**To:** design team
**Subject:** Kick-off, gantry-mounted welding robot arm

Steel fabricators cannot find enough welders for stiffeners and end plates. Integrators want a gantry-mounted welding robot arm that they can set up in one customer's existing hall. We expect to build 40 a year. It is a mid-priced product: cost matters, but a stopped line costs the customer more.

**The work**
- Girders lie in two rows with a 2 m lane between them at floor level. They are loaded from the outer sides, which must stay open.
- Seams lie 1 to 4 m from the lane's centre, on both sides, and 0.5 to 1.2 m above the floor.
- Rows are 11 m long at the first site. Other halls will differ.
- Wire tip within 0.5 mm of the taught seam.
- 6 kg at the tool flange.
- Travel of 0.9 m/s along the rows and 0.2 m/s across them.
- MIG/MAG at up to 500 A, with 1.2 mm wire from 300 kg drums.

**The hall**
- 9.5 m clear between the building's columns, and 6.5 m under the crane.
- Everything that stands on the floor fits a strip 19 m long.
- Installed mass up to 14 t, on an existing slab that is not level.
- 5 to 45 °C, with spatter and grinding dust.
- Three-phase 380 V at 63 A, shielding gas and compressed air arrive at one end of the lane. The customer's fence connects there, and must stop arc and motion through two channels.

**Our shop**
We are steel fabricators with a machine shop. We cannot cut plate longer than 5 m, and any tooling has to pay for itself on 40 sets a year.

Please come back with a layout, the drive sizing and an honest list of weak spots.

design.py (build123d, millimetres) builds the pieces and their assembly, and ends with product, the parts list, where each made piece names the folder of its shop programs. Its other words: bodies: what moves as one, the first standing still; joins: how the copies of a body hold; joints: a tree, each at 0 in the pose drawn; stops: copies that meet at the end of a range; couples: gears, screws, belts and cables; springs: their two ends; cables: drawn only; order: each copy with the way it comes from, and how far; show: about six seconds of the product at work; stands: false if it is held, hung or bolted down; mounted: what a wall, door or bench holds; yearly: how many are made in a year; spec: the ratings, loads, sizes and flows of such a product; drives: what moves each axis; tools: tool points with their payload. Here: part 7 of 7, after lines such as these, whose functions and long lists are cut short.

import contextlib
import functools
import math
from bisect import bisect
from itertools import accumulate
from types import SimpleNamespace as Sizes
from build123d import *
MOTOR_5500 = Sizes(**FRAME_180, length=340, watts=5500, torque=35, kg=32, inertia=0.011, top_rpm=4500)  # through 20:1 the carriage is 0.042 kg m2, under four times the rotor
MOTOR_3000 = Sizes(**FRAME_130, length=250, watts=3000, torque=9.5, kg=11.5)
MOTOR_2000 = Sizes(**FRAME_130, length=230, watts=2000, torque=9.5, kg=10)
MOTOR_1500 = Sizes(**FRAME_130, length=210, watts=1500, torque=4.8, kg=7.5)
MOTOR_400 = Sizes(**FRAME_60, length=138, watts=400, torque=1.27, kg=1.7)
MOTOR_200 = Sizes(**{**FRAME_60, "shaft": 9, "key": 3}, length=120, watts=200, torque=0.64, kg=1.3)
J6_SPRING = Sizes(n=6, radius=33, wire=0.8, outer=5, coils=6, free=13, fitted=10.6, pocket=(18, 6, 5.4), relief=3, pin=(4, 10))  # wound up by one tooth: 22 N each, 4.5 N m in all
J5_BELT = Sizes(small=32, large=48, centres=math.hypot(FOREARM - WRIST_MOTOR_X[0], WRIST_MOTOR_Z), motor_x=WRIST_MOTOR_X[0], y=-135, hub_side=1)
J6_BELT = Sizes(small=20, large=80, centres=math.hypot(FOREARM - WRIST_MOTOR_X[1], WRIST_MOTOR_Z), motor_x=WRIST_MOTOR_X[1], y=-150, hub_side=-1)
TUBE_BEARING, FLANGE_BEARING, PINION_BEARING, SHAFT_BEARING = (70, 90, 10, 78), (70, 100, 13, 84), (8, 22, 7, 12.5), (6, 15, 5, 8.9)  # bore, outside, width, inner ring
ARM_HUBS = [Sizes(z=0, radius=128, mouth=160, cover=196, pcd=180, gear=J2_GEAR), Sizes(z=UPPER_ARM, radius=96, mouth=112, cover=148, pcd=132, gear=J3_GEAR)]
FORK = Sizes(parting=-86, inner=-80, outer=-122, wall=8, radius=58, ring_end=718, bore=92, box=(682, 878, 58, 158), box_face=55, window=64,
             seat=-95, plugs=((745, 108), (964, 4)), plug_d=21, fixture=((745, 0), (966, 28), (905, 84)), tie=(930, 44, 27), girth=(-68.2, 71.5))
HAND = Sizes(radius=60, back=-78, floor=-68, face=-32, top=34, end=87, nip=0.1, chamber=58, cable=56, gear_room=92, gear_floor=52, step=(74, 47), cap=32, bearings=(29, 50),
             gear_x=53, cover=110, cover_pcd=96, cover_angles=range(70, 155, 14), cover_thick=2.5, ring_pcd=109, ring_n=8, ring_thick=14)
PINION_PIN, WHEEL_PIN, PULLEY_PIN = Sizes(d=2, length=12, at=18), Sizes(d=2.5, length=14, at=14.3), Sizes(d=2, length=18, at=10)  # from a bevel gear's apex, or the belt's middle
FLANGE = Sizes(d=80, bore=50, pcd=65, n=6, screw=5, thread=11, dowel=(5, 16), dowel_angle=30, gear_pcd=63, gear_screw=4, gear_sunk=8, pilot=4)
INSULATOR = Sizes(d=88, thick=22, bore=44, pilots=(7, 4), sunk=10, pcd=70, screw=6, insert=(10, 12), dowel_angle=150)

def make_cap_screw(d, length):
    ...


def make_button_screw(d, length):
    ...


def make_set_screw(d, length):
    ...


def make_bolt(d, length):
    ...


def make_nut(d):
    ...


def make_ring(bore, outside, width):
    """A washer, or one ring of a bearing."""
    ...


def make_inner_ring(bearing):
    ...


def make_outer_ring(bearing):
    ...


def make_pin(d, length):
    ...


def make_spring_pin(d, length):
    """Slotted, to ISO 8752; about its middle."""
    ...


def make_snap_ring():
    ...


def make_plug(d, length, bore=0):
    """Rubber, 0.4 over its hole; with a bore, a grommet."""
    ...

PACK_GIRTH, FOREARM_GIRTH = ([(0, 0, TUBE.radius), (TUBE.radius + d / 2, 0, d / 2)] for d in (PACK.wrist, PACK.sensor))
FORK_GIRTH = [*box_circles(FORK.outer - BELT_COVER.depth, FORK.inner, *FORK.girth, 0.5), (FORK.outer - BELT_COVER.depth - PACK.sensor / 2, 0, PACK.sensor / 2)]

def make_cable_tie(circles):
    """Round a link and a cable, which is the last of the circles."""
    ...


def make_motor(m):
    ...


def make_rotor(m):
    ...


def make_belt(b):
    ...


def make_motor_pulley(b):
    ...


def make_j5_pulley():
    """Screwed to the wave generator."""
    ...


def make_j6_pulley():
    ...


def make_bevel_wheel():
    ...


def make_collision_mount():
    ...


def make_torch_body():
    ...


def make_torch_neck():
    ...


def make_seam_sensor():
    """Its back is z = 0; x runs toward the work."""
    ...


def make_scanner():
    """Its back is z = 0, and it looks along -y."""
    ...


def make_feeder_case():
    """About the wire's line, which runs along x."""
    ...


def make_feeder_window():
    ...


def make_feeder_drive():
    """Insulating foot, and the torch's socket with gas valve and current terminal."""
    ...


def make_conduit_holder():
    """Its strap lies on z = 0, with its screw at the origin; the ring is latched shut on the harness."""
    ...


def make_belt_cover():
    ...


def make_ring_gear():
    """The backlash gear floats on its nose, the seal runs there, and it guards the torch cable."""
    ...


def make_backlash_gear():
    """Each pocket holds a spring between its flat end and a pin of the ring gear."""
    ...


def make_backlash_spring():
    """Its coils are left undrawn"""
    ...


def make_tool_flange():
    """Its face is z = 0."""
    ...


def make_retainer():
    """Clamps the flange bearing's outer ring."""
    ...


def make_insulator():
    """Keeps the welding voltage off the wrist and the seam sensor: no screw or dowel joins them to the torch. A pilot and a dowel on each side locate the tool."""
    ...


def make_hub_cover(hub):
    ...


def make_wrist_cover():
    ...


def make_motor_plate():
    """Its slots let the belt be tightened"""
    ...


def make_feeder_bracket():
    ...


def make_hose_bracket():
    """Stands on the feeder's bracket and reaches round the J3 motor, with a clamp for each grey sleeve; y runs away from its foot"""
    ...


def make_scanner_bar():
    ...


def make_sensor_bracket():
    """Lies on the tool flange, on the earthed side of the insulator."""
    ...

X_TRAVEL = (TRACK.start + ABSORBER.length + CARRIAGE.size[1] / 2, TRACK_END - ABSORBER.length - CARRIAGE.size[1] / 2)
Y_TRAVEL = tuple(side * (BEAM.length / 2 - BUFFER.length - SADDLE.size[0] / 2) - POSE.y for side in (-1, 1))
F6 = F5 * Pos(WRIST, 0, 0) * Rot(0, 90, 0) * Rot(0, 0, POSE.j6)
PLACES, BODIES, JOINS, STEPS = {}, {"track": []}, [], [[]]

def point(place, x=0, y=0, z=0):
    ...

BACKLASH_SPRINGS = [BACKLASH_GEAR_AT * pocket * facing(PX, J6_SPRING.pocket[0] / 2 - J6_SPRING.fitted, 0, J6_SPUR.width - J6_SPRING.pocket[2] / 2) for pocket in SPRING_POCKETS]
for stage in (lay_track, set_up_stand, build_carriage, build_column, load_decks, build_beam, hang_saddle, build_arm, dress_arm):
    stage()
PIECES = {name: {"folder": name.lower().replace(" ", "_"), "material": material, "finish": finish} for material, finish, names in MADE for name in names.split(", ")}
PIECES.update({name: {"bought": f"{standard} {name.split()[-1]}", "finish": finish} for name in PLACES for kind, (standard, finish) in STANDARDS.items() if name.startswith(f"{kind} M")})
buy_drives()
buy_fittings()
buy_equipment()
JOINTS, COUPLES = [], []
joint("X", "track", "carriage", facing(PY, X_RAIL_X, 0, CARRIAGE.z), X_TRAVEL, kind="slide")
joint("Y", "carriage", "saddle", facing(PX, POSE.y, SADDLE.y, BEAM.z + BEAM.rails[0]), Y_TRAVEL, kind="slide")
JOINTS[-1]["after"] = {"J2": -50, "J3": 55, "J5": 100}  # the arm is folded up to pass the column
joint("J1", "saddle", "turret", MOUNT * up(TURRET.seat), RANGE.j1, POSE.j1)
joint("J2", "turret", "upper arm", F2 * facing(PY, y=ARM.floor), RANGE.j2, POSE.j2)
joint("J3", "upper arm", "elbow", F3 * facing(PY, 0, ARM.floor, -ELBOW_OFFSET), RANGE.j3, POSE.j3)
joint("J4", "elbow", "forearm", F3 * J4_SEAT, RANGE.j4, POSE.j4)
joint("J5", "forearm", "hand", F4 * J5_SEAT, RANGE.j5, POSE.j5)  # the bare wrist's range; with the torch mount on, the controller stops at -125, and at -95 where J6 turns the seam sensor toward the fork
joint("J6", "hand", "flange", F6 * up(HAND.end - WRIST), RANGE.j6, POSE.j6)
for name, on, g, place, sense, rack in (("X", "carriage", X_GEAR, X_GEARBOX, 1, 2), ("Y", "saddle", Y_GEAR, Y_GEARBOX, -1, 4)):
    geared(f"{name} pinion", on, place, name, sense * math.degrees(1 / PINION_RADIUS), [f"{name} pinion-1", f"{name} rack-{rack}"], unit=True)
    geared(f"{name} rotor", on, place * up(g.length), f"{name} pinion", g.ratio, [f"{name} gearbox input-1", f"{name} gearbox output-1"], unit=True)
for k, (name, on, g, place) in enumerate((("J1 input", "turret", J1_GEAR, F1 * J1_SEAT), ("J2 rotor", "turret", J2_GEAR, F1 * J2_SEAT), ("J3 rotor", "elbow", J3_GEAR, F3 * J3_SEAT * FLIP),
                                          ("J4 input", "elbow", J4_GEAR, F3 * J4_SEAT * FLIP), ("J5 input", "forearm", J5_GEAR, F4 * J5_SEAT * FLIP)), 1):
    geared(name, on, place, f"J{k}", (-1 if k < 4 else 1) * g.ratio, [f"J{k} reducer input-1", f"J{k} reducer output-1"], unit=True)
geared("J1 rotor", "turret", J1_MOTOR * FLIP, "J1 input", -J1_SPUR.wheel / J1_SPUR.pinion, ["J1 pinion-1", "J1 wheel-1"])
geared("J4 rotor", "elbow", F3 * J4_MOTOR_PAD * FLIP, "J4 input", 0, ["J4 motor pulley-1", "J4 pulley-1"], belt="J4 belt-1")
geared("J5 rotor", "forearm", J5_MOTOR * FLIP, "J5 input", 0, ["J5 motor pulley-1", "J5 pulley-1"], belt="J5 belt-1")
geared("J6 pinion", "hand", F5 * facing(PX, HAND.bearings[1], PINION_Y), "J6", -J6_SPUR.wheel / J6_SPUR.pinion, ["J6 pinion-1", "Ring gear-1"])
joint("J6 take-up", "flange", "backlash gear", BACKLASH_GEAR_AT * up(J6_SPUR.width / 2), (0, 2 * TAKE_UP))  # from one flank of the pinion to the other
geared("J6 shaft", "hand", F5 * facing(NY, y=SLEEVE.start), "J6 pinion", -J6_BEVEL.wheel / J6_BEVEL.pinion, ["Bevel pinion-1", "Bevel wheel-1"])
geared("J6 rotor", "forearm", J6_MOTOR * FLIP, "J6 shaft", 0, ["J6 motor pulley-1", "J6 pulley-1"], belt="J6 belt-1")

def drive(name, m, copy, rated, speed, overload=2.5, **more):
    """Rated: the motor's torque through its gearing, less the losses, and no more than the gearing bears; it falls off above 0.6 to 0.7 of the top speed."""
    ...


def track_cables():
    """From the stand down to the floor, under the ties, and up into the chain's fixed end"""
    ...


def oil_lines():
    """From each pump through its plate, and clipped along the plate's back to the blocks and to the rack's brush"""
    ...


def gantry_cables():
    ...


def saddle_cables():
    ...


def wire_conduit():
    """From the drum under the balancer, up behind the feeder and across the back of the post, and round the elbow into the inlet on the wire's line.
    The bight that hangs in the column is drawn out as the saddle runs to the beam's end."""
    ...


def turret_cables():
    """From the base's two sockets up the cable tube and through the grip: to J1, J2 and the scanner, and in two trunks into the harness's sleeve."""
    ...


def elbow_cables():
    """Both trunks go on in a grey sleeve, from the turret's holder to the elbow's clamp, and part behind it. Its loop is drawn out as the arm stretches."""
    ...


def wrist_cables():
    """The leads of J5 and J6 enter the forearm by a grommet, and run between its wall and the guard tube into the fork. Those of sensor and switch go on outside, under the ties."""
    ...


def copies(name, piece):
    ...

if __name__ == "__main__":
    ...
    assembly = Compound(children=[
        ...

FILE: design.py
        *copies("Pinion bearing inner ring", make_inner_ring(PINION_BEARING)),  # Pinion bearing inner ring
        *copies("Pinion bearing outer ring", make_outer_ring(PINION_BEARING)),  # Pinion bearing outer ring
        *copies("Bevel wheel", make_bevel_wheel()),  # Bevel wheel
        *copies("Bevel wheel pin", make_spring_pin(WHEEL_PIN.d, WHEEL_PIN.length)),  # Bevel wheel pin
        *copies("Tool flange", make_tool_flange()),  # Tool flange
        *copies("Flange bearing inner ring", make_inner_ring(FLANGE_BEARING)),  # Flange bearing inner ring
        *copies("Flange bearing outer ring", make_outer_ring(FLANGE_BEARING)),  # Flange bearing outer ring
        *copies("Ring gear", make_ring_gear()),  # Ring gear
        *copies("Backlash gear", make_backlash_gear()),  # Backlash gear
        *copies("Backlash spring", make_backlash_spring()),  # Backlash spring
        *copies("Backlash pin", make_spring_pin(*J6_SPRING.pin)),  # Backlash pin
        *copies("Snap ring", make_snap_ring()),  # Snap ring
        *copies("Retainer", make_retainer()),  # Retainer
        *copies("Wrist cover", make_wrist_cover()),  # Wrist cover
        *copies("Wrist cap", make_plug(HAND.cap, 6)),  # Wrist cap
        *copies("J5 pulley", make_j5_pulley()),  # J5 pulley
        *copies("Motor 200 W", make_motor(MOTOR_200)),  # Motor 200 W
        *copies("Rotor 200 W", make_rotor(MOTOR_200)),  # Rotor 200 W
        *copies("Motor plate", make_motor_plate()),  # Motor plate
        *copies("J5 motor pulley", make_motor_pulley(J5_BELT)),  # J5 motor pulley
        *copies("J6 motor pulley", make_motor_pulley(J6_BELT)),  # J6 motor pulley
        *copies("J5 belt", make_belt(J5_BELT)),  # J5 belt
        *copies("J6 pulley", make_j6_pulley()),  # J6 pulley
        *copies("J6 pulley pin", make_spring_pin(PULLEY_PIN.d, PULLEY_PIN.length)),  # J6 pulley pin
        *copies("J6 belt", make_belt(J6_BELT)),  # J6 belt
        *copies("Belt cover", make_belt_cover()),  # Belt cover
        *copies("Fork plug", make_plug(FORK.plug_d, 7)),  # Fork plug
        *copies("Pack tie", make_cable_tie(PACK_GIRTH)),  # Pack tie
        *copies("Cable tie", make_cable_tie(FOREARM_GIRTH)),  # Cable tie
        *copies("Fork tie", make_cable_tie(FORK_GIRTH)),  # Fork tie
        *copies("Elbow cover", make_hub_cover(ARM_HUBS[1])),  # Elbow cover
        *copies("Conduit holder", make_conduit_holder()),  # Conduit holder
        *copies("Scanner bar", make_scanner_bar()),  # Scanner bar
        *copies("Scanner", make_scanner()),  # Scanner
        *copies("Feeder bracket", make_feeder_bracket()),  # Feeder bracket
        *copies("Hose bracket", make_hose_bracket()),  # Hose bracket
        *copies("Feeder drive", make_feeder_drive()),  # Feeder drive
        *copies("Feeder case", make_feeder_case()),  # Feeder case
        *copies("Feeder window", make_feeder_window()),  # Feeder window
        *copies("Dowel", make_pin(*FLANGE.dowel)),  # Dowel
        *copies("Insulator", make_insulator()),  # Insulator
        *copies("Thread insert", make_ring(INSULATOR.screw, *INSULATOR.insert)),  # Thread insert
        *copies("Sensor bracket", make_sensor_bracket()),  # Sensor bracket
        *copies("Seam sensor", make_seam_sensor()),  # Seam sensor
        *copies("Collision mount", make_collision_mount()),  # Collision mount
        *copies("Torch body", make_torch_body()),  # Torch body
        *copies("Torch neck", make_torch_neck()),  # Torch neck
        *copies("Bolt M12x35", make_bolt(12, 35)),  # Bolt M12x35
        *copies("Bolt M16x40", make_bolt(16, 40)),  # Bolt M16x40
        *copies("Bolt M16x50", make_bolt(16, 50)),  # Bolt M16x50
        *copies("Bolt M16x60", make_bolt(16, 60)),  # Bolt M16x60
        *copies("Bolt M24x70", make_bolt(24, 70)),  # Bolt M24x70
        *copies("Button screw M3x8", make_button_screw(3, 8)),  # Button screw M3x8
        *copies("Button screw M4x10", make_button_screw(4, 10)),  # Button screw M4x10
        *copies("Button screw M5x10", make_button_screw(5, 10)),  # Button screw M5x10
        *copies("Button screw M5x12", make_button_screw(5, 12)),  # Button screw M5x12
        *copies("Cap screw M3x6", make_cap_screw(3, 6)),  # Cap screw M3x6
        *copies("Cap screw M3x16", make_cap_screw(3, 16)),  # Cap screw M3x16
        *copies("Cap screw M4x10", make_cap_screw(4, 10)),  # Cap screw M4x10
        *copies("Cap screw M4x12", make_cap_screw(4, 12)),  # Cap screw M4x12
        *copies("Cap screw M4x14", make_cap_screw(4, 14)),  # Cap screw M4x14
        *copies("Cap screw M4x20", make_cap_screw(4, 20)),  # Cap screw M4x20
        *copies("Cap screw M4x50", make_cap_screw(4, 50)),  # Cap screw M4x50
        *copies("Cap screw M5x16", make_cap_screw(5, 16)),  # Cap screw M5x16
        *copies("Cap screw M5x20", make_cap_screw(5, 20)),  # Cap screw M5x20
        *copies("Cap screw M5x25", make_cap_screw(5, 25)),  # Cap screw M5x25
        *copies("Cap screw M6x12", make_cap_screw(6, 12)),  # Cap screw M6x12
        *copies("Cap screw M6x16", make_cap_screw(6, 16)),  # Cap screw M6x16
        *copies("Cap screw M6x20", make_cap_screw(6, 20)),  # Cap screw M6x20
        *copies("Cap screw M6x25", make_cap_screw(6, 25)),  # Cap screw M6x25
        *copies("Cap screw M6x30", make_cap_screw(6, 30)),  # Cap screw M6x30
        *copies("Cap screw M6x40", make_cap_screw(6, 40)),  # Cap screw M6x40
        *copies("Cap screw M6x50", make_cap_screw(6, 50)),  # Cap screw M6x50
        *copies("Cap screw M6x80", make_cap_screw(6, 80)),  # Cap screw M6x80
        *copies("Cap screw M8x12", make_cap_screw(8, 12)),  # Cap screw M8x12
        *copies("Cap screw M8x16", make_cap_screw(8, 16)),  # Cap screw M8x16
        *copies("Cap screw M8x20", make_cap_screw(8, 20)),  # Cap screw M8x20
        *copies("Cap screw M8x25", make_cap_screw(8, 25)),  # Cap screw M8x25
        *copies("Cap screw M8x30", make_cap_screw(8, 30)),  # Cap screw M8x30
        *copies("Cap screw M8x35", make_cap_screw(8, 35)),  # Cap screw M8x35
        *copies("Cap screw M10x20", make_cap_screw(10, 20)),  # Cap screw M10x20
        *copies("Cap screw M10x35", make_cap_screw(10, 35)),  # Cap screw M10x35
        *copies("Cap screw M10x40", make_cap_screw(10, 40)),  # Cap screw M10x40
        *copies("Cap screw M10x45", make_cap_screw(10, 45)),  # Cap screw M10x45
        *copies("Cap screw M10x50", make_cap_screw(10, 50)),  # Cap screw M10x50
        *copies("Cap screw M12x35", make_cap_screw(12, 35)),  # Cap screw M12x35
        *copies("Cap screw M12x40", make_cap_screw(12, 40)),  # Cap screw M12x40
        *copies("Cap screw M12x45", make_cap_screw(12, 45)),  # Cap screw M12x45
        *copies("Cap screw M12x55", make_cap_screw(12, 55)),  # Cap screw M12x55
        *copies("Cap screw M20x50", make_cap_screw(20, 50)),  # Cap screw M20x50
        *copies("Nut M10", make_nut(10)),  # Nut M10
        *copies("Nut M12", make_nut(12)),  # Nut M12
        *copies("Nut M16", make_nut(16)),  # Nut M16
        *copies("Set screw M3x4", make_set_screw(3, 4)),  # Set screw M3x4
        *copies("Set screw M5x6", make_set_screw(5, 6)),  # Set screw M5x6
        *copies("Set screw M6x6", make_set_screw(6, 6)),  # Set screw M6x6
    ])

product = {
    "name": "Gantry-mounted welding robot, T version",
    "yearly": 40,
    "pieces": PIECES,
    "bodies": BODIES,
    "joins": JOINS,
    "joints": JOINTS,
    "couples": COUPLES,
    "springs": [{"copy": f"Backlash spring-{k}", "from": ["flange", point(place)], "to": ["backlash gear", point(place, z=J6_SPRING.fitted)]} for k, place in enumerate(BACKLASH_SPRINGS, 1)],
    "stops": [{"joint": "X", "at": X_TRAVEL[0], "between": ["Carriage plate-1", "Shock absorber-1"]}, {"joint": "X", "at": X_TRAVEL[1], "between": ["Carriage plate-1", "Shock absorber-3"]},
              {"joint": "Y", "at": Y_TRAVEL[1], "between": ["Saddle plate-1", "Buffer-1"]}, {"joint": "Y", "at": Y_TRAVEL[0], "between": ["Saddle plate-1", "Buffer-2"]}],
    "drives": [drive("X", MOTOR_5500, 1, 7000, 1000), drive("Y", MOTOR_2000, 1, 7500, 230), drive("J1", MOTOR_3000, 1, 980, 190), drive("J2", MOTOR_3000, 2, 1070, 190),
               drive("J3", MOTOR_1500, 1, 410, 190), drive("J4", MOTOR_400, 1, 60, 400), drive("J5", MOTOR_200, 1, 25, 400), drive("J6", MOTOR_200, 2, 12, 700, 2, **{"with": "J5"})],
    "tools": [{"on": "Tool flange-1", "at": point(F6), "payload_kg": 6}],
    # Supply: 3 x 380 V from the main switch and 63 A fuses on the stand, through the track's chain: 20 A on 4 mm2 to the controller, 40 A on 10 mm2 to the power source, each behind its breaker in the feed box.
    # Earth: a core in every mains and motor cable, one to the base's power plug, a lug on bare steel on stand, track, column and saddle, and toothed washers on the decks.
    # Servo bus: 540 V from the controller; one channel for each motor, which bears three times its rated current:
    #   X 16 A, by its own two cables; Y 6 A, through duct and beam chain; J1 and J2 9 A (on the power plug's 40 A poles), J3 4.5 A, J4 1.3 A, J5 and J6 0.7 A (on its 16 A poles).
    # 24 V, 20 A from the controller: eight brakes, four limit switches, two lubricators, nozzle cleaner, pendant, collision switch, scanner and seam sensor (with Ethernet); the arm's go by its signal plug.
    # Arm: the power plug's 20 poles carry 18 phases, to J1, J2 and the power trunk. The signal plug's 72 carry six encoders with their battery (36), six brakes (12), scanner (8), seam sensor (6) and
    #   the collision switch's two channels (4); a brake shares its encoder's lead. Power and signal trunk part at the elbow into J3, J4 and the wrist's sleeve (J5, J6, seam sensor, collision switch).
    # 5 V, 0.2 A to each encoder, in its own cable; 3.6 V from the battery board keeps the arm's turn counters, which are set anew at the zero marks if it fails.
    # Welding: 39 V, 500 A from the power source by the grey sleeve to feeder and torch, with gas, water and the feeder's 24 V; back from the work by the feed box's stud and the track's chain.
    # The stop buttons on column, stand and pendant, the collision switch, and the customer's fence and light curtains (plugged in at the feed box) open both channels of the safety relay,
    #   which ends the arc, stops the axes, drops the brakes and takes the torque off. Safety, network and pendant leads run through the track's chain.
    # The controller stops X and Y within their useful lengths. Just past these a limit switch meets its flag and brakes the axis; the track's shock absorbers and the beam's buffers bear the full speed.
    "cables": [*track_cables(), *oil_lines(), *gantry_cables(), *saddle_cables(), *wire_conduit(), *turret_cables(), *elbow_cables(), *wrist_cables()],
    "order": STEPS[0],
    "show": [{"move": {"J2": 14, "J3": -20, "J5": 12, "J6": 60}, "seconds": 1},  # swing the torch out and down
             {"move": {"X": 900, "Y": 300, "J1": 40, "J4": 35, "J6": -100}, "seconds": 1.6},  # travel to the next stiffener
             {"move": {"J2": 0, "J3": 0, "J4": 0, "J5": 0}, "seconds": 1},
             {"move": {"X": 300}, "seconds": 1.6, "steady": True},  # weld along the flange
             {"move": {"J6": 130}, "seconds": 1, "steady": True},  # round the stiffener's end
             {"move": {"X": 0, "Y": 0, "J1": 0, "J6": 0}, "seconds": 1.4}],
    "stands": False,
    "mounted": [name for name in BODIES["track"] if name.startswith("Track foot")],  # on the floor's anchor bolts, which are left undrawn
    "spec": {"grams": 11_000_000, "volts": 380, "watts": 37_000},
}
